A parcel and freight operator needs an unpowered upper-body exoskeleton for staff who lift boxes by hand through whole shifts. Their shoulders and lower backs wear out first. The device must carry part of the load held in the hands and keep it off the shoulders, from low pick-up to high stacking, and from close to the chest out to the side.

Several people share each unit. The wearer must be able to reset its shoulder height by hand at shift change; other fitting may use ordinary keys. Between lifts the arms must stay out of the way without being held. If one of the parts that supply the lift breaks, the arm must not drop under its own weight. Depots are dusty and have no spare power or compressed air.

The operator owns the units, and its own fitters repair them with hand tools, so wearing parts must be replaceable singly. It expects a middle-priced product. The maker is a small light-metal workshop with a sewing bench. It cannot pay for hardened steel moulds or press dies.

| Need | Target or limit |
|---|---|
| Rated load | 25 kg, 12.5 kg per arm, anywhere in reach |
| Lift at the wrist, arm level | adjustable, from 55 N or less to 80 N or more |
| Lift with the arm right down, strongest setting | at least 45 N |
| Vertical travel at the wrist | at least 700 mm |
| Side force to swing a loaded arm, wearer upright | at most 10 N |
| Duty | 10 lifts a minute, one million lifts |
| Wrist end of a released arm | at most 2.5 m/s |
| Shoulder height adjustment | at least 80 mm |
| Waist | 850 to 1,000 mm |
| Mass | at most 9.0 kg |
| Existing storage stand | upright spigot, made for a 12.7 mm (1/2 inch) bore |
| Volume | 150 a year |

## Design

**Where the load goes**

Each arm carries 12.5 kg, or 123 N. The shoulders are ruled out, so the load must run behind the wearer to the hips. I choose a rigid back plate on a hip belt, with two arms hung from it.

A single upright hinge behind each shoulder would be lightest, but at any one height the wrist would then run on one fixed circle about it and could not come in to the chest. I use two, a spine hinge and a shoulder hinge 190 mm apart, and a level lift pivot after them. The arm tube bends inward, so its pivot stands outside the shoulder while its end meets the wrist. The wrist loop ends up 459 mm ahead of the lift pivot, 230 mm inboard and 210 mm above it.

The worst levers follow:
- Shoulder hinge: 0.555 m, so 123 × 0.555 = 68 N m.
- Spine hinge: 0.190 + 0.555 = 0.745 m, so 92 N m.
- Twist in the level arm: 123 × 0.230 = 28 N m.
- Both arms forward: 246 N × 0.617 m = 152 N m on the rail. The arms' own weight adds some 9 N m, which makes 161 N m.

**Lift without power**

A torsion spring at the pivot is the obvious choice. Level lift needs about 45 N m. In 8 mm wire on a 50 mm coil, each turn gives 10° at that torque. To lose only half its torque over 120° of travel, the spring needs 240° of wind-up: some 24 turns, almost 200 mm wide at the shoulder. That loses.

Extension springs fit inside the arm tube. Two 102 mm tie rods run from an anchor 55 mm above the pivot to a cross pin in the tube's slots. Lowering the arm draws the pin toward the pivot and stretches the springs. From +55° to -65° the pin travels from 144 to 51 mm along the tube, a stroke of 93 mm.

Level, the springs pull 728 N and the boosters described below add 80 N. 808 N × 0.055 m gives 44 N m. Less about 3 N m for the arm's own weight, over 0.459 m, that leaves 90 N at the loop.

Right down, the effective lever shrinks to 14.7 mm. The extension springs then pull 1,050 N, which leaves only about 35 N at the loop. So I add two nested compression springs in the root of the tube, which the slider meets at +7° and below. They add 448 N right down and bring the lift to 53 N. Setting the tube's axis 6 mm above the pivot also helps: on the pivot's own height that lever would be 11.6 mm.

The extension springs are nested too. If the outer one breaks, the inner still gives 198 × 0.055 = 11 N m level, against the 3 N m of the bare arm. Even right down at the lightest setting it gives 249 × 0.0126 = 3.1 N m. All are bought in shot-peened valve-spring wire. The extension springs reach about 755 MPa, the boosters about 910 MPa.

For adjustment the anchor is a yoke on an M6 screw inside the hollow shoulder pin. Seventeen turns with a 5 mm key lower it by 17 mm and bring the level lift to 49 N. Disc springs under the hinge cap load the screw's head, so the setting does not creep.

A released arm would fly up. An oil damper inside the springs runs free in normal work and shuts when the hand rises at about 1.7 m/s. At the top of the travel, though, a radian moves the slider only 26.7 mm at the lightest setting, so its 0.2 m/s means 0.2 / 0.0267 × 0.505 = 3.8 m/s at the wrist; at the strongest it is 43.2 mm and 2.3 m/s. The damper must shut earlier, above all toward the ends of the travel, and wearers must try whether that hinders quick lifts at the strongest. Polyurethane bumpers form the upper stop.

**The slotted tube**

The slots leave two half shells to bear the 28 N m of twist. I estimate 450 MPa there, still to be tested. Aluminium 6061-T6 yields near 275 MPa, so the slotted length is 42CrMo4, bought quenched and tempered. Its spigot is bonded into a bent 6061 tube, where light weight counts for more.

**Hinges that follow the hand**

The shoulder bearings' centres are 23 mm apart, so 68 N m loads each with 3.0 kN. Greased plain bushes at a friction of 0.15 would resist with 2 × 3,000 × 0.15 × 0.0085 = 7.6 N m, or 14 N at the wrist. That fails the 10 N limit. Needle bearings on hardened pins bring it down to a newton or two. A needle thrust bearing carries the hanging weight.

**Back plate and height setting**

Three plate sizes would suit three builds, but not a shared unit. One plate therefore has a raised rail folded into it, 18 mm high with 60° flanks. The spine block saddles the rail and slides 98 mm.

Two hand knobs clamp it. With a greased M8 stud and a thrust bearing, 1 N m should give 1,500 N each. The load and the parts that hang on the slide weigh 321 N, which asks for a friction of 0.11 on 3,000 N, before the flanks' wedging helps. In pitch the lower knob, 113 mm below the seat's top edge, would alone need 161 / 0.113 = 1,425 N. That is only 5% under an estimated 1,500 N, so the knobs' grip must be tested. Lest a slack knob drop the loaded arms, a spring catch on the block's right side also snaps into one of eight holes in the rail, 14 mm apart; the wearer pulls it out to slide the block. The holes are drilled after folding, in the flank, as the plate is weakest at the slots' ends in the rail's back. The 321 N shear the catch's 4 mm pin with 26 MPa. Left between two holes, it lets the block fall by up to 14 mm first, and whether it then catches and holds must be tested.

The plate is laser-cut 5052, 4 mm, folded and rolled, so it needs no dies of its own. In 3 mm, a 1.5 times proof load would bring its slot ends to 1.5 × 166 = 249 MPa, past the yield of 193. Pitch pulls the belt with about 161 / 0.33 = 490 N, taken between the belt and the top of the back pad. That pull would fold the slotted channel, so a milled strut is bonded between its flanks at belt height. A padded tongue spreads the pull over the belly.

A third knob holds a small clamp in the lower slot, with a downward-facing socket for the storage stand.

**Making 150 a year**

Spine block, socket clamp, links and shoulder blocks taper on most faces. Milling them whole would waste metal and hours. They are investment-cast in A356, for which soft aluminium wax dies are enough, and machined only where other parts fit. The hinge stops are cast in. Pins, plugs and sliders are turned. Pads and webbing are cut flat and sewn or bonded.

The belt's front is two acetal wings with bought ratchet straps. Hooks at the hips park the arms: the wearer pushes a lowered tube in from below, and its springs hold it there. There is no wiring. The only line is an air hose from a squeeze bulb to a lumbar bladder.

**Assembly and repair**

The links are pinned into the spine block first, the block is clamped to the rail, and its catch is screwed in. Springs, damper and slider go into each tube as one unit, then the root lug with its boosters. The tube is pinned in its shoulder block and the tie rods are drawn in to a gauge. The block then hangs under the link, and the cap locks it. Belt and pads come last.

Knobs, catch, spine and lift pins, tie rods, and the wrist loops with their collars come off with keys and spanners. A shoulder strap sewn right round the plate's horn would have to be stitched on, so only one leg of its webbing is sewn to it. The other is threaded round the horn's bar, and a screwed post pins it; a pull test must show that it holds. A spare strap brings its own buckle halves. The needle bearings are pressed in, so a screw puller goes out with every delivery; the bonded washers over them are prised off, and new ones glued in. The root lug is held by retaining compound, so a spring change also needs a hot-air gun. Screws must hold the lug instead. The lug's wall is only 2.6 mm thick round the boosters, so the screws' hold against the 28 N m of twist must be tested.

**Check against the brief**

| Target | Verdict |
|---|---|
| 25 kg rated | To be tested. The weakest place is the back plate at a slot's end: an estimated 125 MPa against a yield of 193 |
| Level lift, 55 to 80 N | 55 N met by calculation, with 49 N; 80 N not shown: of 90 N the damper's drag takes up to 40 × 0.055 / 0.459 = 5 N, and the slider's friction must be worked out |
| 45 N right down | Not shown: 53 N before the same losses, to be worked out too |
| 700 mm of travel | Met: 823 mm |
| 10 N side force | To be tested; one or two newtons expected |
| One million lifts, 10 a minute | To be tested, with less stressed boosters |
| Released arm, 2.5 m/s | Missed at the lightest setting: up to 3.8 m/s near the top; at the strongest to be tested on a damper sample, about 2.3 m/s expected |
| 80 mm of height | Met: 98 mm, by hand, in steps of 14 mm |
| Waist | Met: 750 to 1,130 mm; the wings' sizing holes need a key |
| 9.0 kg | Missed: about 10.1 kg, before the torsion springs asked for below |
| Stand spigot | Met: 12.7 mm socket |
| No drop after a part breaks | Met by calculation for a spring; missed for single parts that bear the pull of both extension springs, such as slider, spring plug and yoke. A torsion spring from shoulder block to root lug must carry the bare arm's 3 N m alone, and its room must be worked out. As it adds 3 / 0.459 = 6.5 N to the lightest setting's 49 N, which passes the 55 N allowed, the extension springs must be weaker. The model that follows has neither these springs nor the earlier damper, the less stressed boosters, the lug's screws, the pocket's hook-and-loop tape and the thinner castings, and all of them hold up its release |
| Arms parked unheld | Met, on the hip hooks |
| Hand-tool repair | Missed for springs, damper and slider sleeve; also for hip pads and bladder, sewn and glued into one, whose pocket needs hook-and-loop tape instead |
| Dusty depots | To be tested; the hinges have washers and grease but no lip seals, and the tubes' slots open onto the slider's greased bore |
| Lower back | To be tested: the weight goes to the hips, but the 490 N at the back pad still bends the trunk forward |
| From chest to side | To be tried on wearers: level, the wrist comes in to 346 mm ahead of the spine hinges |
| 150 a year | Tooling met: no hardened moulds or press dies; the workshop's hours must be worked out |
| Middle price | Not costed; bought parts, castings and hours must be priced before release |

The mass adds up as 2.5 kg for plate, belt and pads, 1.2 for spine block and clamp, 1.7 for links, 1.5 for shoulder blocks, 1.4 for tubes and 1.8 for springs, dampers and rods. Second springs (0.26 kg), boosters (0.11 kg), strut (0.08 kg) and the plate's fourth millimetre (0.29 kg) make up about two thirds of the 1.1 kg excess. I keep them for the lift right down, the broken-spring case, the rail and the proof load. Thinner castings must save as much as their strength allows; would the operator accept the remaining excess?

Other trade-offs and open points remain:
- The springs give at most 90 N of the 123 N with the arm level; the wearer holds the rest.
- Lift is uneven. Near the top it climbs to 116 N, and to 95 N even at the lightest setting.
- The boosters have no fatigue margin left if every lift starts right down. Before release they need a lower stress, from thinner wire, as right down the outer one is only 1.5 mm short of closing up and has no room for another turn, and the lift there must be worked out again.
- A 1.5 times proof load brings the plate's slot ends to 1.5 × 166 × 3/4 = 187 MPa. That is only 3% under yield, on an estimate, so a plate with the catch's holes in it must still pass the proof load.
- When the wearer leans, the free hinges let the arms swing downhill. Wearers must try this at low pick-ups; if it pulls too hard, the hinges need a brake.

design.py (build123d, millimetres) builds the pieces and their assembly, and ends with product, the parts list, where each made piece names the folder of its shop programs. Its other words: bodies: what moves as one, the first standing still; joins: how the copies of a body hold; joints: a tree, each at 0 in the pose drawn; stops: copies that meet at the end of a range; loops: pins that close a linkage; couples: gears, screws, belts and cables; followers: pushed along until they touch; springs: their two ends; order: each copy with the way it comes from, and how far; show: about six seconds of the product at work; stands: false if it is held, hung or bolted down; mounted: what a wall, door or bench holds; yearly: how many are made in a year; spec: the ratings, loads, sizes and flows of such a product; drives: what moves each axis; tools: tool points with their payload. Part 1 of 4:

FILE: design.py
"""Unpowered load-handling exoskeleton: a back frame on a hip belt, and two spring-lifted arms with wrist loops.

The wearer faces +y. Each arm has a spine hinge and a shoulder hinge, both upright, and a level lift pivot.
Two tie rods hold a cross pin that runs in slots of the arm tube; lowering the arm draws it toward the pivot and stretches two nested springs in the tube.
Below level it also squeezes two boosters, which keep the lift up where loads are picked up.
An oil damper inside the springs catches an arm that is let go. A screw under the hinge cap sets the height of the rods' anchor, and so the lift.
"""
from functools import cache
from math import asin, atan2, copysign, cos, degrees, radians, sin, sqrt, tan

from build123d import *


# ---- Back plate: the rail is folded, the horns are bent forward, the hip band is rolled
PLATE_T, PLATE_BEND_R = 4, 4  # its cut edges are brushed to R0.3 to R0.5 in the flat and drawn square
RAIL_Y, RAIL_HALF, RAIL_HIGH, RAIL_TOP = -13, 19, 18, 424
FLANK_ANGLE, WING_ANGLE = 60, 12
SLOT_W, SLOT_R, UPPER_SLOT, LOWER_SLOT = 9, 1.5, (188, 390), (28, 162)
# A strut bonded between the rail's flanks closes the channel at the hip band, where the belt's pull would fold it; the lower knob's stud runs in its groove.
STRUT_W, STRUT_T, STRUT_Y, STRUT_Z, STRUT_GROOVE = 50.8, 7.94, -0.2, (6, 90), (9.525, 3.7)
HORN_FROM, HORN_ANGLE, HORN_R = 426, 25, 30
BAND_FROM, BAND_ANGLE, BAND_R, BAND_END = 56, 70, 110, 26
BAND_TOP, BAND_DIP, BAND_RISE = 110, 80, 18
WAIST = [(13, 100, 45), (14, 200, 250), (26, 278, 70), (71, 307, 3), (88, 385, 200)]  # along the wing, up, corner radius
HORN = [(103, 488, 6), (53, 522, 11), (36, 484, 8), (24, 479, 8), (3, RAIL_TOP, 0)]
HORN_SLOT_AT, HORN_SLOT, HORN_SLOT_PITCH, HORN_SLANT = (75, 491), (38, 4), 8, -34
PAD_SCREW, HORN_SCREW, HORN_HOLE = (39, 317), (62, 458), (31, 472)
SQUARE, SQUARE_HOLES = 5, [(110, 20), (110, 78), (154, 28), (154, 86), (186, 33)]
BOLT_ALONG, HOOK_Z, THUMB_Z = 12, 97, 47  # the two bolts at each end of the band

# ---- Spine block, socket clamp and their knobs
SPINE_Z, SPINE_HALF, JAW_GAP = 338, 66, 44
HINGE_X, HINGE_Y = 20.5, -40
KNOB_Z, KNOB_Y, KNOB_D, KNOB_TIP_D, KNOB_L, KNOB_FLUTES, KNOB_POCKET = 48, -33, 24, 18, 34, 18, 25.4
STUD_D, STUD_L, STUD_HOLE = 8, 35, 8.5
JAW = [(15, -57, 22), (15, -58, 23), (15, -58, 29), (38, -43, 22), (38, -44, 23), (38, -44, 27), (29, -40, 46), (15, -19, 66), (38, 0, 22), (38, 0, 34), (20, 0, 66)]
WEB, JAW_STOCK = [(28, -19), (38, -7), (38, 0)], 1
JAW_BOSS_D, JAW_BOSS_H, JAW_LEAD = 32, 7, 1
FLANK_PLAY, SPOT_D = 0.3, 9.525
SPINE_SEAT, CLAMP_SEAT = (0, 0.2), (FLANK_PLAY, 0)  # play at the rail's flanks and over its back: the spine block wedges onto the flanks, and its knobs draw the back home
CLAMP_Z, CLAMP_KNOB_Z = 135, 22
CLAMP = [(12, -50, -16), (12, -50, 7), (14, -35.5, CLAMP_KNOB_Z), (12, -21, 37), (13, -21, -37), (18, 0, 37), (19, 0, -37), (40, 0, -8), (40, 0, -13), (39, -4, -10)]  # the upper facet widens round the knob's pocket
CLAMP_WING_ENDS, SPINE_WING_ENDS = [(19, 13, 40), (-29, -24, -40)], [(65, 53, 70), (-65, -53, -70)]
SOCKET_D, SOCKET_Y, SOCKET_END = 12.7, -34, 2
SOCKET_SPOT_D, SOCKET_SPOT_Z = 16, -21  # a spot face in the sloping facet starts the socket's drill square
NUT_SIZE, NUT_MIDDLE, GUIDE_PIN, GUIDE_AT = (25.4, 38, 7.94), 7, (5, 20), (10, 20)  # two pins key the nut to its block through the slot
GUIDE_HOLE = (GUIDE_PIN[0] + 0.3, 11)
# A spring catch in the block's right side keeps the height if the knobs work loose. Its holes are drilled in the rail's flank after folding, clear of the slots' ends.
CATCH_Y, CATCH_Z, CATCH_PITCH, CATCH_HOLES = -5.2, -34, 14, 8
CATCH_PIN, CATCH_HOLE, CATCH_OUT, CATCH_IN, CATCH_STROKE = 4, 4.4, 3.5, 1, 5  # the pin stands 3.5 into the plate; its sleeve ends 1 short of it
CATCH_SLEEVE, CATCH_GRIP, CATCH_SPOT = (8, 20, 10, 4), (14, 12), (12, 11)  # thread, its length, hexagon and its height; pull knob; spot face and its distance from the flank
PIN_D, PIN_PLAY, PIN_OVER, PIN_CHAMFER = 12, 0.005, 0.025, 0.5  # pins are ground to h6; the bearings' bores and the pins' reamed seats are F8
SPINE_PIN_L, PIN_NECK, PIN_SEAT_Z, LOCK_D, LOCK_Z = 76, 10, -37, 6, 29
NEEDLE_D, NEEDLE_W, NEEDLE_SINK, PRESS = 18, 12, 0.5, 0.03  # full-complement drawn-cup needle bearing HN 1212
WASHER_D, WASHER_T, WASHER_SINK = 24, 1.5, 0.8  # PTFE-faced thrust washer, bonded into a recess
END_PLAY, SWING_END_PLAY = 0.5, 0.5  # of knuckle and lug in their forks, and over the hanging block's washer: no hinge needs a shim
PIN_SEAT, NEEDLE_SEAT, WASHER_SEAT, WASHER_OUT = PIN_D + PIN_OVER, NEEDLE_D - PRESS, WASHER_D + 0.3, WASHER_T - WASHER_SINK
# On a needle thrust bearing, and with its stud greased, a knob clamps with 1500 N at 1 N m; the two nested disc springs under it give 0.3 and take up the bedding.
KNOB_BEARING, KNOB_DISC = (21, 4), (8.2, 20, 2 * 0.9, 2.05)  # AXK 0821 with its washers; DIN 2093: bore, outside, thickness and fitted height of the pair (2.35 free)
KNOB_SEAT_Y = KNOB_Y + KNOB_BEARING[1] + KNOB_DISC[3]

# ---- Link: x from the spine hinge outward, y = 0 is its flat front
LINK_L, EYE_Z, EYE_AF = 190, (142, 181), 48
KNUCKLE_AF, KNUCKLE_H = 36, JAW_GAP - 2 * WASHER_OUT - END_PLAY
LINK_WALL, LINK_RIM, LINK_POCKET_R, LINK_SOLID_TO = 6, 8, 2.5, 65  # pockets in the front; the root stays solid
RIDGE_AT, RIDGE_SLOPE = (88, -35, 170), (0.175, 0.04)  # the rear facet of column and beam
LINK_HUB, LINK_CROTCH, LINK_HEEL, LINK_ARMPIT, LINK_KINK = (81, 55), (70, 81), (121, 43), (126, 143), 152
LINK_SKIRT, LINK_ROOT = 6, (23, -12, 6)
SCOOP_X, SCOOP_Z, SCOOP_R = 115, 86, 46  # the hollow in the column's outer edge
LINK_SCREW, LINK_THREAD = (88, 80), (4, 11)  # a screw closes the tapped hole for an accessory
# The stops are cast solid: a rib on the spine block in a groove of the knuckle, and a tooth on the shoulder block in a slot of the eye
STOP_GROOVE_R, STOP_GROOVE_W, STOP_RIB_H, STOP_PLAY = 12.5, 19, 17.5, 0.5
STOP_TOOTH_R, STOP_TOOTH_W, STOP_TOOTH_ANGLE, STOP_SLOT_W, STOP_SLOT_DEEP = 18.5, 5, 18, 6.35, 5
SWING_PIN_D, SWING_NEEDLE_D, SWING_WASHER_T = 17, 23, 1  # drawn-cup needle bearing HK 1712
THRUST_D, THRUST_T, THRUST_SEAT = 30, 4, 31  # needle thrust bearing AXK 1730 with its two washers
SWING_NEEDLE_SEAT, SWING_PIN_SEAT = SWING_NEEDLE_D - PRESS, SWING_PIN_D - PRESS
CAP_AF, CAP_H, CAP_GAP = 46, 13, 1.5
CAP_THREAD, CAP_THREAD_L, CAP_BOSS, KEY_HOLE = 15, 7, 0.5, 6.5
CAP_LOCK_Z, CAP_RELIEF = 4.5, 2

# ---- Shoulder block: the origin is the lift pivot
PIVOT_Z, BLOCK_TOP, BLOCK_BOSS_D, BRIDGE_Z = 365, 111, 26, 92
BLOCK_WIDE_Y, BLOCK_FRONT, BLOCK_BACK = 4, 14, -40
BLOCK_HEAD = [(2, -32, 103), (2, -32, 47), (24, -22, 103), (24, -22, 47), (30, 4, 103), (30, 4, 47), (27, 14, 103), (27, 14, 47), (2, -25, BLOCK_TOP), (18, -17, BLOCK_TOP), (23, 4, BLOCK_TOP), (21, 12, BLOCK_TOP)]
BLOCK_FOOT = [(16, -40, 43), (16, -40, -10), (24, -22, 55), (25, -20, -21), (30, 4, 55), (30, 4, -30), (27, 14, 55), (27, 14, -26), (23, -2, -35), (23, 4, -35)]
CHEEK_OUT, CHEEK_IN, PANEL_Z, PANEL_RAMP = 26.5, 19.5, (-14, 72), (16, 24)
CHEEK_SEAT, CHEEK_SEAT_D, BLOCK_STOCK, CHEEK_LEAD = 26, 19.05, 0.5, 1  # spot faces at the lift pin, and a lead-in for the lug
ROOM_BACK, ROOM_STEP_Z, ROOM_NECK, ROOM_FLAT = -29, 36, -17, 9
LEDGE_Y, LEDGE_TOP, HEEL_ROOM = -15, 27, -26  # the lowered arm stops with its heel under this ledge
WINDOW_W, WINDOW_Z, WINDOW_R, WINDOW_RIM = 13, (12, 67), (6, 3.5), 0.8  # the anchor slides in it
RIBS, RIB_PITCH, RIB_FROM, RIB_DEEP = 10, 3, -7, 0.8
PIN_HEAD_D, PIN_HEAD_H, PIN_BORE, PIN_POCKET = 22, 2, 6.6, 10.5
# The lift screw pulls the shoulder pin down in its seat with up to 1400 N. Two dowels in the block's back wall stand under the pin's head, behind the yoke.
KEEPER_PIN, KEEPER_IN, KEEPER_X, KEEPER_PLAY = (6, 20), 10.2, 4.5, 0.08
# An arm that is let go near the top squeezes the bumpers by up to 4 degrees; its tube has 6 before it meets yoke, stop nut or lift screw.
BUMPER_D, BUMPER_H, BUMPER_STEM, BUMPER_X, BUMPER_Z = 12, 4, (6, 7), 9, 21  # two stand in the ledge's front and meet the lug's toe
# The anchor is a yoke that hangs on a screw in the hollow shoulder pin. Its 17 turns take the lift of the level arm from 90 N down to 49 N.
ANCHOR_Z, ANCHOR_TRAVEL, LIFT_SCREW_D, LIFT_SCREW_L, LIFT_HEAD_H, STOP_NUT_H = 55, 17, 6, 100, 6, 3
# Disc springs under the cap hold the screw's head on its seat with 700 N, over twice what the raised arm lifts it with, and keep its setting with 0.8 N m.
DRAG_DISC, DRAG_DISCS = (7.2, 14, 0.8, 0.9), 5  # DIN 2093 A 14: bore, outside, thickness, fitted height (1.1 free)
DRAG_GUIDE = DRAG_DISC[1] + 0.2  # the core of the cap's thread guides the greased discs
YOKE_T, YOKE_HALF, YOKE_END, YOKE_SIDE, YOKE_R = 12.7, CHEEK_OUT + 0.5, 7, CHEEK_IN - 1, 5
YOKE_ARCH, YOKE_TOP = (17.5, 10, 22.5), BRIDGE_Z - PIN_HEAD_H - ANCHOR_Z  # the raised tube stands in the arch: half widths at foot and crown, height
YOKE_KNEE, YOKE_BEVEL = 12, 3  # the arch's flanks slant up to this height, and are bevelled in front to clear the tube

# ---- Arm: y from the lift pivot along the tube
TUBE_D, TUBE_WALL, TUBE_FROM, TUBE_BEND_R = 34.9, 1.6, 16, 85  # 1 3/8 inch tube
TUBE_RISE = 6  # the tube's axis passes above the pivot, which gives the lowered arm more leverage
# The slots leave two open half shells that bear the arm's twist, so the slotted length is quenched and tempered steel. Its spigot is bonded into the bent aluminium tube.
SPLICE_Y, SPLICE_L, SPLICE_D, SPLICE_BORE = 200, 45, 33.2, 33.34
TUBE_BENDS = [(133, -30, 65), (77, -53, 50), (53, -153, 25)]  # feed, turn, bend; one die, and straights for its clamp
TUBE_LAST, TUBE_SLOT, TUBE_SLOT_W = 53, (37, 176), 11.4
TUBE_BORE, TUBE_STOCK = TUBE_D - 2 * TUBE_WALL, 25.4 * 11 / 8
EDGE_BREAK = 0.3  # on the slotted tube's open end, slots and notch
GLUE_GAP, TUBE_SCREW_D, TUBE_SCREW_HOLE = 0.2, 6, 6.2
LUG_W, LUG_NOSE_R = 2 * (CHEEK_IN - WASHER_OUT) - END_PLAY, 15
# The springs press the tube onto the lug, and retaining compound takes the twist. Warmed, the lug draws out, and springs, damper and slider after it.
LUG_SEAT, LUG_PLAY, LUG_END = 32, 0.06, 40
LUG_PIN, LUG_PIN_IN, LUG_PIN_Z, LUG_NOTCH = (4, 10), 7, TUBE_RISE - 18.1, 3.969  # a dowel in the lug's shoulder clocks the tube by a notch
HEEL_L, HEEL_CORNER, TOE_REACH = 20, (-17, -LUG_NOSE_R), 25
SPRING_SCREW_Y = 330
ROD_X, ROD_L, TIE_PIN_D, TIE_PIN_PLAY = 43, 102, 10, 0.03
SPACER_D, SPACER_NOSE = 20, (10, 3)
EYE_D, EYE_W, BALL_D, BALL_W, ROD_END_L, ROD_END_NECK = 20, 6.75, 12.7, 9, 36, 15  # ISO 12240-4 rod end M6, with 21 of thread
BALL_IN = ROD_X - BALL_W / 2
SPACER_L = BALL_IN - YOKE_HALF
LIFT_PIN = (PIN_D - PIN_PLAY, 2 * CHEEK_SEAT, 8, 14.5)  # diameter, length, thread and its depth
PIVOT_SCREW = (LIFT_PIN[2], 12, 17.8, 4.5, 5)  # truss head: thread, length, head, its height, key
CROSS_PIN = (TIE_PIN_D - TIE_PIN_PLAY, 2 * BALL_IN, 6, 13)
SLEEVE_D, SLEEVE_L, SLEEVE_AF, SLEEVE_FLAT, SLEEVE_THREAD = 12.7, 60, 11, 14, 22  # the rod adjusts from 96 to 108
SLIDER_D, SLIDER_HALF, SLIDER_BOSS, GUIDE_PLAY = 27, 7, (13, 5, 2), 0.3  # the boss centres the boosters; the guide sleeve runs greased in the steel bore
# Two nested extension springs, so that one holds if the other breaks. Together they pull 280 N with the arm up, 730 N level and 1055 N right down (755 MPa).
# Their plain end coils are wound 0.5 small and gauged, and screw into round grooves; the bore round each leaves it no room to climb out.
SPRINGS = {"outer": (4.4, 30.8, 32.5), "inner": (2.8, 21, 42.5)}  # wire, outside, free turns
SPRING_PULL = {"outer": (6, 175), "inner": (2.3, 65)}  # N/mm, initial tension
SPIGOTS = {"outer": (24.5, 0, 13.5), "inner": (17.6, 13.5, 26)}  # the steps that take them: diameter, from, to
SPRING_SEATED, SPIGOT_PITCH, SPIGOT_RELIEF, SPIGOT_TAPER, GROOVE_R = 2.5, 4.5, 3.3, (1, 1.5), {"outer": 2.24, "inner": 1.5}  # the taper lets the first free coil lift off gently
SPIGOT_L = SPIGOTS["inner"][2]
PLUG_D, PLUG_Y = TUBE_BORE - GUIDE_PLAY, (-6, 4.5)  # it backs the tube's wall under the screws
# The boosters are nested compression springs of opposite hand, between the lug and a plate. The slider takes the plate off its stop at +7 degrees; right down they push 450 N (900 MPa).
BOOSTERS = {"outer": (2.8, 26, 8, 76.5, 13), "inner": (2.1, 19.4, 11, 79, 11)}  # wire, outside, working turns, free length, y of the seat
BOOSTER_PLAY, BOOSTER_PLATE_T, BOOSTER_EAR = 0.8, 1.21, 13
EAR_SLOT_W, EAR_SLOT_END, EAR_SLOT_R = 14, 89.5, 1.6  # the slots' rear part is wider; the plate's ears run in it and stop at its end
# The damper runs free until the hand rises at 1.7 m/s; then a valve shuts, and the arm creeps on until it is pulled down.
# A tapered bypass groove suits the valve to the linkage: it shuts at 0.2 m/s of the slider from level up, and at 0.06 m/s right down.
DAMPER_D, DAMPER_L, DAMPER_ROD_D, DAMPER_ROD_L, DAMPER_STROKE, DAMPER_STUD, DAMPER_SINK = 14, 120, 6, 116, 98, (5, 8), 6  # 126 long when shut
TIP_PLUG_L, TIP_FLANGE, TIP_STUB, TIP_THREAD = 27, 2, 11.5, (8, 14.5)
TIP_PIN_D, TIP_PIN_L, TIP_PIN_Z, TIP_PIN_SINK = 4, 10, -20, 0.4  # it stands on the floor of its hole, below the collar's bore
SPOOL_D, SPOOL_WAIST, SPOOL_L, SPOOL_FLANGE, SPOOL_END, SPOOL_PLAY = 46, 40, 41, 5, 7, 0.3
SPOOL_MOUTH, SPOOL_SEAT, SPOOL_RECESS, SPOOL_RIB, SPOOL_GROOVE = SPOOL_END - SPOOL_L, 2.5, 15, 2.5, 0.9
SPOOL_GROOVES = (SPOOL_MOUTH + SPOOL_RIB, SPOOL_END - SPOOL_RIB - SPOOL_GROOVE)
STUB_TOP = TIP_FLANGE + SPOOL_SEAT + 0.2
LOOP_T, LOOP_WIDTHS, LOOP_WRAP, LOOP_NECK_R, LOOP_SPLAY, LOOP_SIDE, PATCH_ANGLE = 2, (30, 26, 38), 160, 4, 10, 94, 240

# ---- Hooks and belt
HOOK_W, HOOK_R, HOOK_WALL, HOOK_AT, HOOK_BASE, HOOK_TIP_ANGLE = 26, 21.5, 7, (25, -28), (10, 17), -45
HOOK_FLARE, HOOK_FLARE_ANGLE = 5, 30  # the tube lies askew in the hook, at the belly of its first bend, so the hook is flared and its tip cut back
STEM_D, STEM_L, BOLT_HOLE, HOOK_THREAD_L = 15, 26, 6.6, 13
STEM_NOSE_D, STEM_NOSE_HOLE, BOLT_SQUARE = 10, 10.3, 6.8
# The belt's front is two springy plastic wings, which open out straight, and two ladder straps. With the wings' four sizing holes it closes on a waist of 750 to 1130.
WING_T, WING_H, WING_FRONT_R, BELT_ANGLE, WING_FRONT, BELT_HOLES, RATCHET_Z = 1.5, 76, 85, 75, 55, (20, 65, 110, 155), 20  # the holes count from the wing's tip
LADDER_W, LADDER_T, LADDER_ROOT, LADDER_TAIL, LADDER_PITCH, RATCHET_BASE = 18, 3, 10, 60, 4, 5  # the tail lies round the wing by this angle
WING_Z = (HOOK_Z + THUMB_Z) / 2
HIP_PAD_T, HIP_PAD_FROM, HIP_PAD_FRONT, HIP_PAD_Z, HIP_PAD_CREST, LINING_T = 15, 30, WING_FRONT + 3, (30, 124), 138, 1
# A padded tongue slides on the ladder straps and spreads their pull over the belly, 12 kPa at the rated load. Its ends lie inside the hip pads at every size.
BELLY_H, BELLY_PAD_T, BELLY_FLAT, BELLY_STEP, BELLY_RADII, BELLY_WRAP, BELLY_END = 104, 8, 26, 30, (25, 15, 62), 65, 20
BACK_PAD_T, BACK_PAD_FLAT, BACK_PAD_ROLL = 20, 22, 12
POST_L, POST_WELL, POST_FLOOR = 4.6, 16, 7.5  # the posts' heads lie deep in the foam, clear of the wearer's back
BACK_PAD = [(0, 18, 0), (50, 18, 12), (50, 130, 4), (89, 130, 12), (92, 200, 300), (103, 306, 300), (110, 425, 15), (36, 425, 10), (20, 408, 10), (0, 408, 0)]
WEB_T, WEB_W, STRAP_T, STRAP_W, HORN_WEB_L = 1.5, 25, 8, 70, 51
STRAP_FROM, STRAP_ROOT, STRAP_RADII, STRAP_SWEEP, STRAP_END_Z, CHEST_Z = 446, 24, (18, 33), 21, 125, 300
# The straps hang drawn right in. The ladder lock of a hip buckle lets its strap out from 490 to 730, those of the chest buckle from 180 to 300.
TAIL_INWARD, TAIL_L, TAIL_FOLDED, CHEST_TAIL = 16, 160, 50, 65
BUCKLE_W, BUCKLE_T, BUCKLE_TAB, BUCKLE_TOP, BUCKLE_BAR, LOCK_ANGLE, CHEST_BUCKLE_L = 32, 10, 3, 56, 4, 8.5, 60
BLADDER, BLADDER_Z, BLADDER_WALL = (84, 16, 80), sum(HIP_PAD_Z) / 2, 0.8
BLADDER_PORT_X, POCKET_SLOPE = 30, 35
BULB_D, BULB_L, VALVE_L, HOSE_D, HOSE_BORE, HOSE_BEND_R = 41, 68, 26, 7, 4, 13
BULB_NECK, INLET_RIM, BLEED_FLUTES, HOSE_CLIP = 7, 2, 12, (0.5, 3)
BULB_BORE, BARB_OVER = 6, 0.8  # a barb is this much thicker than the rubber bore that it grips
BULB_ON_BAND, HOSE_HOLE, BINDING_W, BINDING_FROM_Z = (77, 40), (105, 107), 6, 97
LOCK_SCREW_L, CAP_SCREW_L, SLIDER_SCREW_L = 16, 12, 6

SPINE_RANGE, SWING_RANGE, LIFT_RANGE = (-62, 28), (-145, 35), (-65, 55)  # with its link swung back, a lowered tube passes in under its hip hook and parks at -54
SIDES = (1, -1)
SPINE_POSE, SWING_POSE, LIFT_POSE, LOOP_POSE = {1: 26, -1: 26}, {1: -39, -1: -34}, {1: 30, -1: 55}, {1: 36, -1: -76}

LOW = (Align.CENTER, Align.CENTER, Align.MIN)
HIGH = (Align.CENTER, Align.CENTER, Align.MAX)
FAR = 2000
COARSE = {4: 0.7, 5: 0.8, 6: 1, 8: 1.25}


# ================================================================ helpers
def outline(corners):
    """A flat face from corners (x, y, radius)."""
    face = Face(Wire.make_polygon([c[:2] for c in corners]))
    for x, y, radius in corners:
        if radius:
            face = face.fillet_2d(radius, [face.vertices().sort_by_distance((x, y, 0))[0]])
    return face if face.normal_at().Z > 0 else -face


def both_sides(points):
    return sorted({(side * x, *rest) for x, *rest in points for side in SIDES})


def faceted(corners):
    with BuildPart() as body:
        ConvexPolyhedron(corners)
    return body.part


def k_factor(radius, thick):
    return 0.38 if radius <= thick else 0.43 if radius <= 3 * thick else 0.5


def allowance(angle, radius, thick):
    return radians(abs(angle)) * (radius + k_factor(radius, thick) * thick)


def lay_out(moves, thick):
    """Bends (where it starts, where it ends, angle, inner radius) in the flat, from (flat before it, angle, inner radius)."""
    bends, x = [], 0
    for flat, angle, radius in moves:
        bends.append((x + flat, x + flat + allowance(angle, radius, thick), angle, radius))
        x = bends[-1][1]
    return bends


def folded_at(bends, thick, x):
    """Where the underside of the flat lies at x once it is folded; a positive angle folds up."""
    place, done = Location(), 0
    for start, end, angle, radius in bends:
        if x <= start:
            break
        share, centre = min((x - start) / (end - start), 1), radius + thick if angle > 0 else -radius
        place = place * Pos(start - done, 0, centre) * Rot(0, -angle * share, 0) * Pos(0, 0, -centre)
        done = min(x, end)
    return place * Pos(x - done, 0, 0)


def within(face, x0=-FAR, x1=FAR, y0=-FAR, y1=FAR):
    found = face.intersect(outline([(x0, y0, 0), (x1, y0, 0), (x1, y1, 0), (x0, y1, 0)]))
    return found.faces() if found else []


def fold(blank, bends, thick):
    """The blank, lying on XY, thickened and folded across x."""
    solids, holes, done = [], [], -FAR
    for start, end, angle, radius in [*bends, (FAR, FAR, 0, 0)]:
        frame = folded_at(bends, thick, start) * Pos(-start, 0, 0)
        solids += [frame * Solid.extrude(face, (0, 0, thick)) for face in within(blank, done, start)]
        for zone in within(blank, start, end) if angle else []:
            box, rim, sections = zone.bounding_box(), Face(zone.outer_wire()), []
            steps = max(4, round(abs(angle) / 4))
            for step in range(steps + 1):
                x = start + (end - start) * step / steps
                inside = min(max(x, start + 1e-5), end - 1e-5)
                cut = rim.intersect(Edge.make_line((inside, -FAR), (inside, FAR)))
                low, high = (round(f(v.Y for v in cut.vertices()), 4) for f in (min, max))
                sections.append(folded_at(bends, thick, x) * Wire.make_polygon([(0, low, 0), (0, high, 0), (0, high, thick), (0, low, thick)]))
            if rim.area > box.size.X * box.size.Y - 0.01:
                axis = Axis((frame * Pos(start, 0, radius + thick if angle > 0 else -radius)).position, Plane(frame).y_dir * -angle)
                solids.append(Solid.revolve(Face(sections[0]), abs(angle), axis))
            else:
                solids.append(Solid.make_loft(sections))
            for wire in zone.inner_wires():
                x = Face(wire).center().X
                holes.append(folded_at(bends, thick, x) * Pos(-x, 0, -1) * Solid.extrude(Face(wire), (0, 0, thick + 2)))
        done = end
    with BuildPart() as sheet:
        add(solids)
        if holes:
            add(holes, mode=Mode.SUBTRACT)
    return sheet.part


def strip(length, width, holes=()):
    """A plain strap from x = 0, with round holes (x, y, diameter)."""
    return pierced(outline([(0, -width / 2, 0), (length, -width / 2, 0), (length, width / 2, 0), (0, width / 2, 0)]), holes)


def pierced(face, holes):
    with BuildSketch() as blank:
        add(face)
        for x, y, d in holes:
            with Locations((x, y)):
                Circle(d / 2, mode=Mode.SUBTRACT)
    return blank.sketch.face()


def turned(profile):
    """A solid of revolution about z from (radius, z) corners."""
    with BuildPart() as part:
        with BuildSketch(Plane.XZ):
            Polygon(*profile, align=None)
        revolve(axis=Axis.Z)
    return part.part


def ring(bore, outside, length, edge=0.3):
    r, R = bore / 2, outside / 2
    inside = [(r + edge, length), (r, length - edge), (r, edge), (r + edge, 0)] if bore else [(0, length), (0, 0)]
    return turned(dict.fromkeys([(R - edge, 0), (R, edge), (R, length - edge), (R - edge, length), *inside]))


def bore(d, z0, z1, lead=PIN_CHAMFER):
    """A through hole along z with a lead-in at both mouths."""
    r = d / 2
    return turned([(0, z0), (r + lead, z0), (r, z0 + lead), (r, z1 - lead), (r + lead, z1), (0, z1)])


def blind(d, depth):
    """A drilled hole down from z = 0."""
    return turned([(0, 0), (d / 2, 0), (d / 2, -depth), (0, -depth - d / 2 / tan(radians(59)))])


def tapped(d, depth, pitch=None, point=118):
    """A blind tapped hole down from z = 0; the core drill goes 2.5 pitches further."""
    pitch = pitch or COARSE[d]
    core, end = (d - pitch) / 2, depth + 2.5 * pitch
    return turned([(0, 0), (d / 2, 0), (d / 2, -depth), (core, -depth), (core, -end), (0, -end - core / tan(radians(point / 2)))])


def coil(wire, outside, runs, start=0, left=False):
    """Wire wound up the z axis from +x, in runs of (turns, pitch)."""
    r, z, done = (outside - wire) / 2, start, 0
    with BuildPart() as wound:
        for turns, pitch in runs:
            turn = Rot(0, 0, -360 * done if left else 360 * done)
            with BuildSketch(Plane(turn * Plane.XZ.location)):
                with Locations((r, z)):
                    Circle(wire / 2)
            sweep(path=Pos(0, 0, z) * turn * Edge.make_helix(pitch, turns * pitch, r, lefthand=left), is_frenet=True)
            z, done = z + turns * pitch, done + turns
    return wound.part


def facing(at, way, x_dir=None):
    """A place at a point, with its z along way."""
    return Plane(at, x_dir=x_dir, z_dir=way).location


# ================================================================ back plate
OUTSIDE_R = PLATE_BEND_R + PLATE_T
ROOT_ANGLE = FLANK_ANGLE - WING_ANGLE
RAIL_SETBACK = OUTSIDE_R * tan(radians(FLANK_ANGLE / 2))
FLANK_FLAT = RAIL_HIGH / sin(radians(FLANK_ANGLE)) - RAIL_SETBACK - PLATE_BEND_R * tan(radians(ROOT_ANGLE / 2))
PLATE_BENDS = lay_out([(RAIL_HALF - RAIL_SETBACK, -FLANK_ANGLE, PLATE_BEND_R), (FLANK_FLAT, ROOT_ANGLE, PLATE_BEND_R), (BAND_FROM, -BAND_ANGLE, BAND_R)], PLATE_T)
HORN_BEND = lay_out([(HORN_FROM, -HORN_ANGLE, HORN_R)], PLATE_T)
WING_X, BAND_X, TAB_X = PLATE_BENDS[1][1], PLATE_BENDS[2][0], PLATE_BENDS[2][1]
# Places on the plate's inner face, right side: x runs outward, y up, z away from the wearer
PLATE_FLAT = facing((0, RAIL_Y + PLATE_T, 0), (0, -1, 0), (1, 0, 0))
WING = PLATE_FLAT * folded_at(PLATE_BENDS, PLATE_T, WING_X)
BAND_TAB = PLATE_FLAT * folded_at(PLATE_BENDS, PLATE_T, TAB_X)


def on_horn(along, up):
    return WING * Rot(0, 0, 90) * folded_at(HORN_BEND, PLATE_T, up) * Rot(0, 0, -90) * Pos(along, 0, 0)


def on_band(along, up):
    return PLATE_FLAT * folded_at(PLATE_BENDS, PLATE_T, WING_X + along) * Pos(0, up, 0)


def on_side(place, side):
    """The same place on either side, for a piece that is symmetric about its own YZ plane."""
    plane, flip = Plane(place), lambda v: (side * v.X, v.Y, v.Z)
    return facing(flip(plane.origin), flip(plane.z_dir), Vector(flip(plane.x_dir)) * side)


def turned_over(place, side):
    """The same place on either side, for a piece that is symmetric about its own XZ plane."""
    return on_side(place, side) * Rot(0, 0, 90 - 90 * side)


@cache
def back_plate_blank():
    """The right half of the flat."""
    end, on_wing = TAB_X + BAND_END, lambda corners: [(WING_X + x, y, r) for x, y, r in corners]
    foot = [(0, 4, 0), (8, 4, 1), (12, 0, 1), (BAND_X + 16, 0, 250), (TAB_X, BAND_RISE - 2, 0), (end, BAND_RISE + 2, 10), (end, BAND_TOP + 4, 10), (TAB_X, BAND_TOP, 0), (BAND_X + 6, BAND_DIP, 55)]
    neck = [(13, RAIL_TOP, 1), (9, RAIL_TOP - 11, 2), (0, RAIL_TOP - 11, 0)]
    with BuildSketch() as blank:
        add(outline(foot + on_wing(WAIST + HORN) + neck))
        for low, high in (UPPER_SLOT, LOWER_SLOT):
            with Locations((0, (low + high) / 2)):
                RectangleRounded(SLOT_W, high - low, SLOT_R, mode=Mode.SUBTRACT)
        with Locations((WING_X, 0)):
            with Locations(PAD_SCREW, HORN_SCREW, HORN_HOLE):
                Circle(4.5 / 2, mode=Mode.SUBTRACT)
            with Locations(*SQUARE_HOLES):
                Rectangle(SQUARE, SQUARE, mode=Mode.SUBTRACT)
            with Locations(Pos(*HORN_SLOT_AT) * Rot(0, 0, HORN_SLANT)):
                with Locations((0, 0), (0, HORN_SLOT_PITCH)):
                    SlotOverall(*HORN_SLOT, mode=Mode.SUBTRACT)
        with Locations((TAB_X + BOLT_ALONG, HOOK_Z)):
            Circle(BOLT_HOLE / 2, mode=Mode.SUBTRACT)
        with Locations((TAB_X + BOLT_ALONG, THUMB_Z)):  # holds the square neck of an ISO 8678 M6 bolt
            Rectangle(BOLT_SQUARE, BOLT_SQUARE, mode=Mode.SUBTRACT)
    return blank.sketch.face()


def make_back_plate():
    blank = back_plate_blank()
    band, horn = within(blank, x0=BAND_X, y1=2 * BAND_TOP)[0], within(blank, y0=HORN_FROM)[0]
    with BuildPart() as plate:
        add(PLATE_FLAT * fold(blank.cut(band, horn).face(), PLATE_BENDS[:2], PLATE_T))
        add(PLATE_FLAT * fold(band, PLATE_BENDS, PLATE_T))
        add(WING * Rot(0, 0, 90) * fold(Rot(0, 0, -90) * Pos(-WING_X, 0, 0) * horn, HORN_BEND, PLATE_T))
        mirror(about=Plane.YZ)
        with Locations([Pos(0, 0, SPINE_Z - CATCH_PITCH * k) * CATCH_AT for k in range(CATCH_HOLES)]):  # for the height catch
            Cylinder(CATCH_HOLE / 2, 3 * PLATE_T, mode=Mode.SUBTRACT)
    return plate.part


def channel_half(y):
    """Half the width between the rail's flanks, inside."""
    return RAIL_HALF + (y - RAIL_Y) / tan(radians(FLANK_ANGLE)) - PLATE_T / sin(radians(FLANK_ANGLE))


STRUT_BEVEL = (STRUT_W / 2 - channel_half(STRUT_Y)) * tan(radians(FLANK_ANGLE))


def make_rail_strut():
    """Its back is y = 0."""
    (wide, deep), half = STRUT_GROOVE, STRUT_W / 2
    with BuildPart() as strut:
        with BuildSketch():
            Polygon((0, deep), (wide / 2, deep), (wide / 2, 0), (channel_half(STRUT_Y), 0), (half, STRUT_BEVEL), (half, STRUT_T), (0, STRUT_T), align=None)
            mirror(about=Plane.YZ)
        extrude(amount=STRUT_Z[1] - STRUT_Z[0])
    return strut.part


# ================================================================ spine block and socket clamp
def seat_half(y, play):
    return RAIL_HALF + play + (y - RAIL_Y) / tan(radians(FLANK_ANGLE))


# On the rail's right flank, seen from the spine block; z points out of the flank
CATCH_AT = facing((seat_half(CATCH_Y, 0), CATCH_Y, CATCH_Z), (sin(radians(FLANK_ANGLE)), -cos(radians(FLANK_ANGLE)), 0))


def rail_seat(play, gap):
    """The room for the rail under a piece that saddles it."""
    right = [(seat_half(y, play), y, 0) for y in (RAIL_Y - gap, RAIL_Y + RAIL_HIGH)]
    return Pos(0, 0, -100) * Solid.extrude(outline(right + [(-x, y, r) for x, y, r in right[::-1]]), (0, 0, 200))


def wing_ends(ends):  # the wings end blunt
    return [faceted([(x, y, z) for x in (-50, 50) for y, z in ((RAIL_Y, root), (0, tip), (0, end), (RAIL_Y, end))]) for root, tip, end in ends]


def knob_seat(z):
    """The knob's pocket, its stud's hole, and the holes for the nut's guide pins, which lie toward z = 0."""
    seat = turned([(0, -40), (STUD_HOLE / 2, -40), (STUD_HOLE / 2, 0), (KNOB_POCKET / 2, 0), (KNOB_POCKET / 2, 40), (0, 40)])
    r, deep = GUIDE_HOLE[0] / 2, GUIDE_HOLE[1]
    guide = turned([(0, 1), (r, 1), (r, -deep), (0, -deep - r / tan(radians(59)))])
    return [facing((0, KNOB_SEAT_Y, z), (0, -1, 0)) * seat, *(facing((0, RAIL_Y, z - copysign(off, z)), (0, 1, 0)) * guide for off in GUIDE_AT)]


def stop_rib():
    """On the web, before the right knuckle: the link's root meets its slanted face, the groove's end its inner flank."""
    root = Pos(HINGE_X, HINGE_Y) * Rot(0, 0, SPINE_RANGE[1]) * Pos(0, LINK_ROOT[2])
    (x, y), near = WEB[1], root.position
    with BuildPart() as rib:
        with BuildSketch():
            Polygon((HINGE_X, near.Y + (HINGE_X - near.X) * tan(radians(SPINE_RANGE[1]))), (x, near.Y + (x - near.X) * tan(radians(SPINE_RANGE[1]))), (x, y), (HINGE_X, y), align=None)
            with Locations((HINGE_X, HINGE_Y)):
                Circle(STOP_GROOVE_R + STOP_PLAY, mode=Mode.SUBTRACT)
        extrude(amount=STOP_RIB_H / 2, both=True)
    return rib.part


def spine_block_body(seat=SPINE_SEAT):
    """As cast, without its machining stock."""
    with BuildPart() as block:
        add([faceted(both_sides(JAW)), stop_rib(), mirrored(stop_rib(), Plane.YZ)])
        with Locations([(side * HINGE_X, HINGE_Y, JAW_GAP / 2) for side in SIDES]):  # a boss round each hinge pin; its lower edge leads the knuckle in
            add(ring(0, JAW_BOSS_D, JAW_BOSS_H, JAW_LEAD))
        mirror(about=Plane.XY)
        add(faceted([(x, y, z * JAW_GAP / 2) for x, y in both_sides(WEB) for z in SIDES]))
        with Locations([(0, WEB[0][1] / 2, side * (JAW_GAP - JAW_STOCK) / 2) for side in SIDES]):  # beside the web the jaws stay as cast
            Box(2 * WEB[1][0], -WEB[0][1], JAW_STOCK)
        add(wing_ends(SPINE_WING_ENDS), mode=Mode.SUBTRACT)
        add(rail_seat(*seat), mode=Mode.SUBTRACT)
    return block.part


def make_spine_block():
    with BuildPart() as block:
        add(spine_block_body())
        add(knob_seat(KNOB_Z) + knob_seat(-KNOB_Z), mode=Mode.SUBTRACT)
        r, (spot, high) = CATCH_SLEEVE[0] / 2, CATCH_SPOT
        add(CATCH_AT * turned([(0, -1), (r, -1), (r, high), (spot / 2, high), (spot / 2, 40), (0, 40)]), mode=Mode.SUBTRACT)
        for x in (HINGE_X, -HINGE_X):
            # the hinge pin drops in from above and stands on a ledge in the lower jaw
            add(Pos(x, HINGE_Y, 0) * turned([(0, -SPINE_HALF), (PIN_NECK / 2, -SPINE_HALF), (PIN_NECK / 2, PIN_SEAT_Z - 1), (PIN_SEAT / 2, PIN_SEAT_Z - 1), (PIN_SEAT / 2, SPINE_HALF), (0, SPINE_HALF)]), mode=Mode.SUBTRACT)
            with Locations(facing((x, RAIL_Y, LOCK_Z), (0, -1, 0))):  # lock screw, from the rail's side
                Cylinder(LOCK_D / 2, RAIL_Y - HINGE_Y, align=LOW, mode=Mode.SUBTRACT)
                Cylinder(SPOT_D / 2, 20, align=HIGH, mode=Mode.SUBTRACT)
    return block.part


def socket_clamp_body():
    with BuildPart() as clamp:
        add(faceted(both_sides(CLAMP)))
        add(wing_ends(CLAMP_WING_ENDS), mode=Mode.SUBTRACT)
        add(rail_seat(*CLAMP_SEAT), mode=Mode.SUBTRACT)
    return clamp.part


def make_socket_clamp():
    with BuildPart() as clamp:
        add(socket_clamp_body())
        add(knob_seat(CLAMP_KNOB_Z), mode=Mode.SUBTRACT)
        with Locations((0, SOCKET_Y, SOCKET_END)):  # takes a 1/2 inch spigot of a stand
            Cylinder(SOCKET_D / 2, 50, align=HIGH, mode=Mode.SUBTRACT)
        with Locations((0, SOCKET_Y, SOCKET_SPOT_Z)):
            Cylinder(SOCKET_SPOT_D / 2, 50, align=HIGH, mode=Mode.SUBTRACT)
    return clamp.part


def make_slide_nut():
    with BuildPart() as nut:
        with Locations((0, NUT_MIDDLE)):
            Box(*NUT_SIZE, align=LOW)
        Cylinder(STUD_D / 2, NUT_SIZE[2], align=LOW, mode=Mode.SUBTRACT)
        with Locations([(0, off) for off in GUIDE_AT]):
            Cylinder((GUIDE_PIN[0] - PRESS) / 2, NUT_SIZE[2], align=LOW, mode=Mode.SUBTRACT)
    return nut.part


def make_spine_pin():
    r, c = (PIN_D - PIN_PLAY) / 2, PIN_CHAMFER
    return turned([(0, 0), (r - c, 0), (r, c), (r, SPINE_PIN_L - c), (r - c, SPINE_PIN_L), (0, SPINE_PIN_L)])


# ================================================================ links
def ridge(x, z):
    return (x, RIDGE_AT[1] + RIDGE_SLOPE[0] * (x - RIDGE_AT[0]) + RIDGE_SLOPE[1] * (z - RIDGE_AT[2]), z)


def link_limbs():
    """Corners of the lower limb, the column and the beam."""
    h, front = KNUCKLE_H / 2, lambda *points: [(x, 0, z) for x, _, z in points]
    hub, top, armpit = ridge(*LINK_HUB), RIDGE_AT, ridge(*LINK_ARMPIT)
    crotch, heel = ((x, -LINK_SKIRT, z) for x, z in (LINK_CROTCH, LINK_HEEL))
    root = [(LINK_ROOT[0], y, z) for y in LINK_ROOT[1:] for z in (-h, h + JAW_STOCK)]
    beam = [top, armpit, ridge(LINK_KINK, EYE_Z[1]), *(ridge(LINK_L - 14, z) for z in EYE_Z)]
    column = [hub, top, armpit, crotch, heel]
    return [*root, hub, crotch, heel, *front(crotch, heel)], [*column, *front(top, armpit, crotch, heel)], [*beam, *front(*beam)]


def link_pocket(corners, ends):
    """The limb less its walls, open to the front, with round corners; it stops short of the planes ends."""
    limb = faceted([(x, min(y, 0), z) for x, y, z in corners] + [(x, 30, z) for x, y, z in corners])
    with BuildPart() as pocket:
        add(limb)
        for face in limb.faces():
            wall = LINK_POCKET_R + (LINK_RIM if abs(face.normal_at().Y) < 0.1 else LINK_WALL)
            split(bisect_by=Plane(face.center() - face.normal_at() * wall, z_dir=face.normal_at()), keep=Keep.BOTTOM)
        for end in ends:
            split(bisect_by=end.offset(-LINK_RIM - LINK_POCKET_R), keep=Keep.BOTTOM)
        offset(amount=LINK_POCKET_R)
    return pocket.part


def stop_groove():
    """The groove round the knuckle's front, for the stop rib."""
    end = (Rot(0, 0, 90 - SPINE_RANGE[0]) * Pos(40, 0, 0)).position
    with BuildPart() as groove:
        with BuildSketch():
            Polygon((0, 0), (0, LINK_ROOT[2]), (40, LINK_ROOT[2]), (0, 60), (end.X, end.Y), align=None)
            Circle(STOP_GROOVE_R, mode=Mode.SUBTRACT)
        extrude(amount=STOP_GROOVE_W / 2, both=True)
    return groove.part

@cache
def link_body(stock=0):
    """The right link as cast; stock stands on the end faces of knuckle and eye."""
    limbs, (x0, z0), (x1, z1) = link_limbs(), LINK_CROTCH, LINK_HEEL
    rib = Plane((x0, 0, z0), z_dir=(z0 - z1, 0, x1 - x0))
    root = Plane((LINK_SOLID_TO - LINK_RIM, 0, 0), z_dir=(-1, 0, 0))
    ends = [[rib, root], [Plane(rib.origin, z_dir=-rib.z_dir).offset(LINK_RIM), Plane.YZ.offset(SCOOP_X)], [Plane.YZ.offset(LINK_L - EYE_AF / 2)]]
    with BuildPart() as link:
        add([faceted(corners) for corners in limbs])
        add([link_pocket(*pair) for pair in zip(limbs, ends)], mode=Mode.SUBTRACT)
        with Locations(facing((SCOOP_X + SCOOP_R, 0, SCOOP_Z), (0, -1, 0))):
            Cylinder(SCOOP_R, -RIDGE_AT[1], align=LOW, mode=Mode.SUBTRACT)
        with BuildSketch(Plane.XY.offset(-KNUCKLE_H / 2 - stock)):
            RegularPolygon(KNUCKLE_AF / 2, 8, major_radius=False)
            Polygon((0, LINK_ROOT[1]), LINK_ROOT[:2], LINK_ROOT[::2], (0, 14), align=None)
        extrude(amount=KNUCKLE_H + 2 * stock)
        with BuildSketch(Plane.XY.offset(EYE_Z[0] - stock)):
            with Locations((LINK_L, 0)):
                RegularPolygon(EYE_AF / 2, 8, major_radius=False)
        extrude(amount=EYE_Z[1] - EYE_Z[0] + 2 * stock)
        add(stop_groove(), mode=Mode.SUBTRACT)
    return link.part


LINK_SCREW_AT = facing(ridge(*LINK_SCREW), (RIDGE_SLOPE[0], -1, RIDGE_SLOPE[1]))
EYE_SINK = THRUST_T + CAP_BOSS - CAP_GAP
STOP_SLOT = (SWING_RANGE[0] - 90 - STOP_TOOTH_ANGLE, SWING_RANGE[1] - 90 + STOP_TOOTH_ANGLE)


def stop_arc(start, end):
    return SlotArc(Edge.make_circle(STOP_TOOTH_R, start_angle=start, end_angle=end), STOP_SLOT_W, mode=Mode.PRIVATE)


@cache
def make_right_link():
    low = -KNUCKLE_H / 2
    with BuildPart() as link:
        add(link_body())
        for x, z, d, sink in ((0, low, WASHER_SEAT, WASHER_SINK), (0, -low - WASHER_SINK, WASHER_SEAT, WASHER_SINK), (LINK_L, EYE_Z[1] - EYE_SINK, THRUST_SEAT, EYE_SINK)):
            with Locations((x, 0, z)):
                Cylinder(d / 2, sink, align=LOW, mode=Mode.SUBTRACT)
        add(bore(NEEDLE_SEAT, low + WASHER_SINK, -low - WASHER_SINK), mode=Mode.SUBTRACT)
        add(Pos(LINK_L, 0, 0) * bore(SWING_NEEDLE_SEAT, EYE_Z[0], EYE_Z[1] - EYE_SINK), mode=Mode.SUBTRACT)
        add(LINK_SCREW_AT * tapped(*LINK_THREAD), mode=Mode.SUBTRACT)
        with BuildSketch(Plane.XY.offset(EYE_Z[0])):  # the block's stop tooth runs here
            add(Pos(LINK_L, 0) * stop_arc(*STOP_SLOT))
        extrude(amount=STOP_SLOT_DEEP, mode=Mode.SUBTRACT)
    return link.part


def make_left_link():
    return mirrored(make_right_link(), Plane.YZ)


# ================================================================ shoulder block, its pin and cap
EYE_LOW, EYE_TOP = (SPINE_Z + z - PIVOT_Z for z in EYE_Z)
BOSS_TOP = EYE_LOW - SWING_WASHER_T - SWING_END_PLAY
CAP_Z = EYE_TOP + CAP_GAP
BOSS_CAST, STOP_TOOTH_TOP = BOSS_TOP + BLOCK_STOCK, EYE_LOW + STOP_SLOT_DEEP - STOP_PLAY
TOOTH_HALF, TOOTH_Y = STOP_TOOTH_R * sin(radians(STOP_TOOTH_ANGLE)) + STOP_SLOT_W / 2, -STOP_TOOTH_R * cos(radians(STOP_TOOTH_ANGLE))
BUMPERS = [facing((side * BUMPER_X, LEDGE_Y, BUMPER_Z), (0, 1, 0)) for side in SIDES]
KEEPER_Z = BRIDGE_Z - PIN_HEAD_H - KEEPER_PLAY - KEEPER_PIN[0] / 2
KEEPERS = [facing((side * KEEPER_X, ROOM_NECK, KEEPER_Z), (0, 1, 0)) for side in SIDES]


def block_room():
    """The room between the cheeks, open to the front and below; the ledge stands in its back."""
    sides = [faceted(both_sides([(CHEEK_IN, y, z) for y in (back, 40) for z in (low, BRIDGE_Z)])) for back, low in ((LEDGE_Y, -50), (ROOM_NECK, LEDGE_TOP))]
    half = CHEEK_IN - BLOCK_STOCK
    heel = faceted(both_sides([(x, y, z) for x, y in ((ROOM_FLAT, ROOM_BACK), (half, HEEL_ROOM), (half, LEDGE_Y)) for z in (-50, LUG_NOSE_R)]))
    hollow = faceted(both_sides([(ROOM_FLAT, ROOM_BACK, LEDGE_TOP), (ROOM_FLAT, ROOM_BACK, ROOM_STEP_Z), (half, ROOM_NECK, LEDGE_TOP), (half, ROOM_NECK, ROOM_STEP_Z + 12)]))
    mouth = faceted(both_sides([(CHEEK_IN + out, y, z) for out, y in ((0, BLOCK_FRONT - CHEEK_LEAD), (CHEEK_LEAD, BLOCK_FRONT), (CHEEK_LEAD, 40)) for z in (-50, BRIDGE_Z)]))
    return [*sides, heel, hollow, mouth]


def shoulder_block_body():
    """As cast, with stock on the boss."""
    with BuildPart() as block:
        add([faceted(both_sides(BLOCK_HEAD)), faceted(both_sides(BLOCK_FOOT))])
        with BuildSketch(Plane.XZ):  # the sunk panel of each cheek
            Polygon((CHEEK_OUT, PANEL_Z[0]), (30.5, PANEL_Z[0] - PANEL_RAMP[0]), (30.5, PANEL_Z[1] + PANEL_RAMP[1]), (CHEEK_OUT, PANEL_Z[1]), align=None)
            mirror(about=Plane.YZ)
        extrude(amount=50, both=True, mode=Mode.SUBTRACT)
        with BuildSketch(Plane.YZ):  # grip ribs
            with Locations([(BLOCK_BACK, RIB_FROM + RIB_PITCH * k) for k in range(RIBS)]):
                Polygon((-RIB_DEEP, -2 * RIB_DEEP + 0.2), (RIB_DEEP, 0), (-RIB_DEEP, 2 * RIB_DEEP - 0.2), align=None)
        extrude(amount=30, both=True, mode=Mode.SUBTRACT)
        with BuildSketch(Plane.XY.offset(BLOCK_TOP)):
            RegularPolygon(BLOCK_BOSS_D / 2 - 1, 8, major_radius=False, rotation=22.5)
            Rectangle(2 * TOOTH_HALF, -TOOTH_Y, align=(Align.CENTER, Align.MAX))
        extrude(amount=BOSS_CAST - BLOCK_TOP)
        with BuildSketch(Plane.XY.offset(BLOCK_TOP)):  # stop tooth
            add(stop_arc(-90 - STOP_TOOTH_ANGLE, -90 + STOP_TOOTH_ANGLE))
            Circle(STOP_TOOTH_R + STOP_TOOTH_W / 2, mode=Mode.INTERSECT)
            Circle(STOP_TOOTH_R - STOP_TOOTH_W / 2, mode=Mode.SUBTRACT)
        extrude(amount=STOP_TOOTH_TOP - BLOCK_TOP)
        add(block_room(), mode=Mode.SUBTRACT)
    return block.part


def window():
    """In a cheek, x up from the lift pivot."""
    (low, high), (foot, head), half = WINDOW_Z, WINDOW_R, WINDOW_W / 2
    return outline([(low, -half, foot), (high, -half, head), (high, half, head), (low, half, foot)])


def make_shoulder_block():
    with BuildPart() as block:
        add(shoulder_block_body())
        with Locations((0, 0, BOSS_TOP)):
            Cylinder(STOP_TOOTH_R - STOP_TOOTH_W / 2, BOSS_CAST - BOSS_TOP, align=LOW, mode=Mode.SUBTRACT)
        add(bore(SWING_PIN_SEAT, BRIDGE_Z, BOSS_TOP, 0.8), mode=Mode.SUBTRACT)
        add(Rot(0, 90, 0) * bore(PIN_SEAT, -CHEEK_SEAT, CHEEK_SEAT), mode=Mode.SUBTRACT)
        with Locations([facing((side * CHEEK_SEAT, 0, 0), (side, 0, 0)) for side in SIDES]):
            Cylinder(CHEEK_SEAT_D / 2, 5, align=LOW, mode=Mode.SUBTRACT)
        with Locations(BUMPERS):
            add(blind(BUMPER_STEM[0], BUMPER_STEM[1] + 1), mode=Mode.SUBTRACT)
        with Locations(KEEPERS):
            add(blind(KEEPER_PIN[0] - PRESS, KEEPER_IN), mode=Mode.SUBTRACT)
        for side in SIDES:
            with BuildSketch(Plane((side * (CHEEK_OUT - WINDOW_RIM), 0, 0), x_dir=(0, 0, 1), z_dir=(side, 0, 0))) as opening:
                add(window())
            extrude(amount=-CHEEK_IN, mode=Mode.SUBTRACT)
            extrude(opening.sketch, amount=2 * WINDOW_RIM, taper=-45, mode=Mode.SUBTRACT)
    return block.part


JOURNAL_TOP = CAP_Z - CAP_BOSS - BRIDGE_Z
CAP_TAP = CAP_THREAD_L + 2
CAP_ROOF = CAP_TAP + 3 - CAP_BOSS
SCREW_SEAT = JOURNAL_TOP + CAP_BOSS + CAP_ROOF - DRAG_DISCS * DRAG_DISC[3] - LIFT_HEAD_H


def shoulder_pin_profile(stock=0):
    """From the underside of the bridge upward: one diameter for press seat and journal, M15 x 1 for the cap; stock is ground off."""
    r, thread, c, top = (SWING_PIN_D - PIN_PLAY) / 2, CAP_THREAD / 2, PIN_CHAMFER, JOURNAL_TOP + CAP_THREAD_L
    return [(PIN_HEAD_D / 2, 0), (r + c, 0), (r + stock, c - stock), (r + stock, JOURNAL_TOP - 0.3 - stock), (r - 0.3, JOURNAL_TOP), (thread, JOURNAL_TOP), (thread, top - 0.7), (thread - 0.7, top)]


def make_shoulder_pin():
    """Hollow: the lift screw hangs through it, with its head in the pocket."""
    r, c, top = PIN_HEAD_D / 2, PIN_CHAMFER, JOURNAL_TOP + CAP_THREAD_L
    inside = [(PIN_POCKET / 2, top), (PIN_POCKET / 2, SCREW_SEAT), (PIN_BORE / 2, SCREW_SEAT), (PIN_BORE / 2, -PIN_HEAD_H)]
    with BuildPart() as pin:
        add(turned([(r - c, -PIN_HEAD_H), (r, c - PIN_HEAD_H), *shoulder_pin_profile(), *inside]))
        add(Pos(0, 0, JOURNAL_TOP) * ring(CAP_THREAD - 1.4, CAP_THREAD + 1, CAP_RELIEF, 0), mode=Mode.SUBTRACT)
    return pin.part


def make_hinge_cap():
    with BuildPart() as cap:
        with BuildSketch():
            RegularPolygon(CAP_AF / 2, 8, major_radius=False, rotation=22.5)
        extrude(amount=CAP_H)
        chamfer(cap.faces().sort_by(Axis.Z)[-1].edges(), 1)
        Cylinder(THRUST_D / 2, CAP_BOSS, align=HIGH)  # bears on the thrust bearing and closes its seat
        add(Pos(0, 0, -CAP_BOSS) * Rot(180, 0, 0) * tapped(CAP_THREAD, CAP_TAP, 1, 180), mode=Mode.SUBTRACT)
        Cylinder(DRAG_GUIDE / 2, CAP_ROOF, align=LOW, mode=Mode.SUBTRACT)
        Cylinder(KEY_HOLE / 2, CAP_H, align=LOW, mode=Mode.SUBTRACT)  # a 5 mm key reaches the lift screw here
        with Locations(facing((0, 0, CAP_LOCK_Z), (0, 1, 0))):  # lock screw
            Cylinder(2, CAP_AF, align=LOW, mode=Mode.SUBTRACT)
    return cap.part


def yoke_blank():
    """x across the block, y up; the tie rods' axis is y = 0."""
    foot, crown, high = YOKE_ARCH
    half = [(crown, high, YOKE_R), (crown, YOKE_KNEE, YOKE_R), (foot, -YOKE_END, 1), (YOKE_HALF, -YOKE_END, 0), (YOKE_HALF, YOKE_END, 0), (YOKE_SIDE, YOKE_END, YOKE_R), (YOKE_SIDE, YOKE_TOP - 7, YOKE_R), (PIN_HEAD_D / 2, YOKE_TOP, 3)]
    return outline(half + [(-x, y, r) for x, y, r in half[::-1]])


def yoke_bevel_path(clear):
    """Up the arch's right flank, so far clear of it."""
    ends = Vector(YOKE_ARCH[0], -YOKE_END), Vector(YOKE_ARCH[1], YOKE_KNEE)
    return [end + Vector(0, 0, clear).cross((ends[1] - ends[0]).normalized()) for end in ends]


def make_anchor_yoke():
    """Its front is +z."""
    foot, knee = yoke_bevel_path(1)
    with BuildPart() as yoke:
        with BuildSketch():
            add(yoke_blank())
        extrude(amount=YOKE_T / 2, both=True)
        with BuildSketch(Plane.XY.offset(YOKE_T / 2)):
            SlotCenterPoint((foot + knee) / 2, knee, 2 * (YOKE_BEVEL + 1))
        bevel = extrude(amount=-YOKE_BEVEL - 0.5, taper=45, mode=Mode.PRIVATE)
        add([bevel, bevel.mirror(Plane.YZ)], mode=Mode.SUBTRACT)
        with Locations(Rot(0, 90, 0)):
            Cylinder(3, 2 * YOKE_HALF, mode=Mode.SUBTRACT)
        with Locations(Rot(-90, 0, 0)):
            Cylinder(LIFT_SCREW_D / 2, YOKE_TOP, align=LOW, mode=Mode.SUBTRACT)
    return yoke.part


# ================================================================ arm
def slider_y(lift):
    """How far along the tube the cross pin lies at that angle of the arm."""
    return ANCHOR_Z * sin(radians(lift)) + sqrt(ROD_L**2 - (ANCHOR_Z * cos(radians(lift)) - TUBE_RISE) ** 2)


def rod_angle(lift):
    return degrees(asin((slider_y(lift) * sin(radians(lift)) + TUBE_RISE * cos(radians(lift)) - ANCHOR_Z) / ROD_L))


BOOSTER_SEATS = {which: (outside + BOOSTER_PLAY, y) for which, (_, outside, _, _, y) in BOOSTERS.items()}
BOOSTER_END = EAR_SLOT_END - EAR_SLOT_R + sqrt(EAR_SLOT_R**2 - (EAR_SLOT_R - (EAR_SLOT_W - BOOSTER_EAR) / 2) ** 2) - BOOSTER_PLATE_T
HEEL_ROOT, HEEL_TIP = (tuple((Rot(0, 0, -LIFT_RANGE[0]) * Pos(-along, LUG_NOSE_R)).position)[:2] for along in (0, HEEL_L))
TOE_Y = LEDGE_Y + BUMPER_H
TOE_ROOT, TOE_TIP = (tuple((Rot(0, 0, -LIFT_RANGE[1]) * Pos(TOE_Y, up)).position)[:2] for up in (sqrt(LUG_NOSE_R**2 - TOE_Y**2), TOE_REACH))
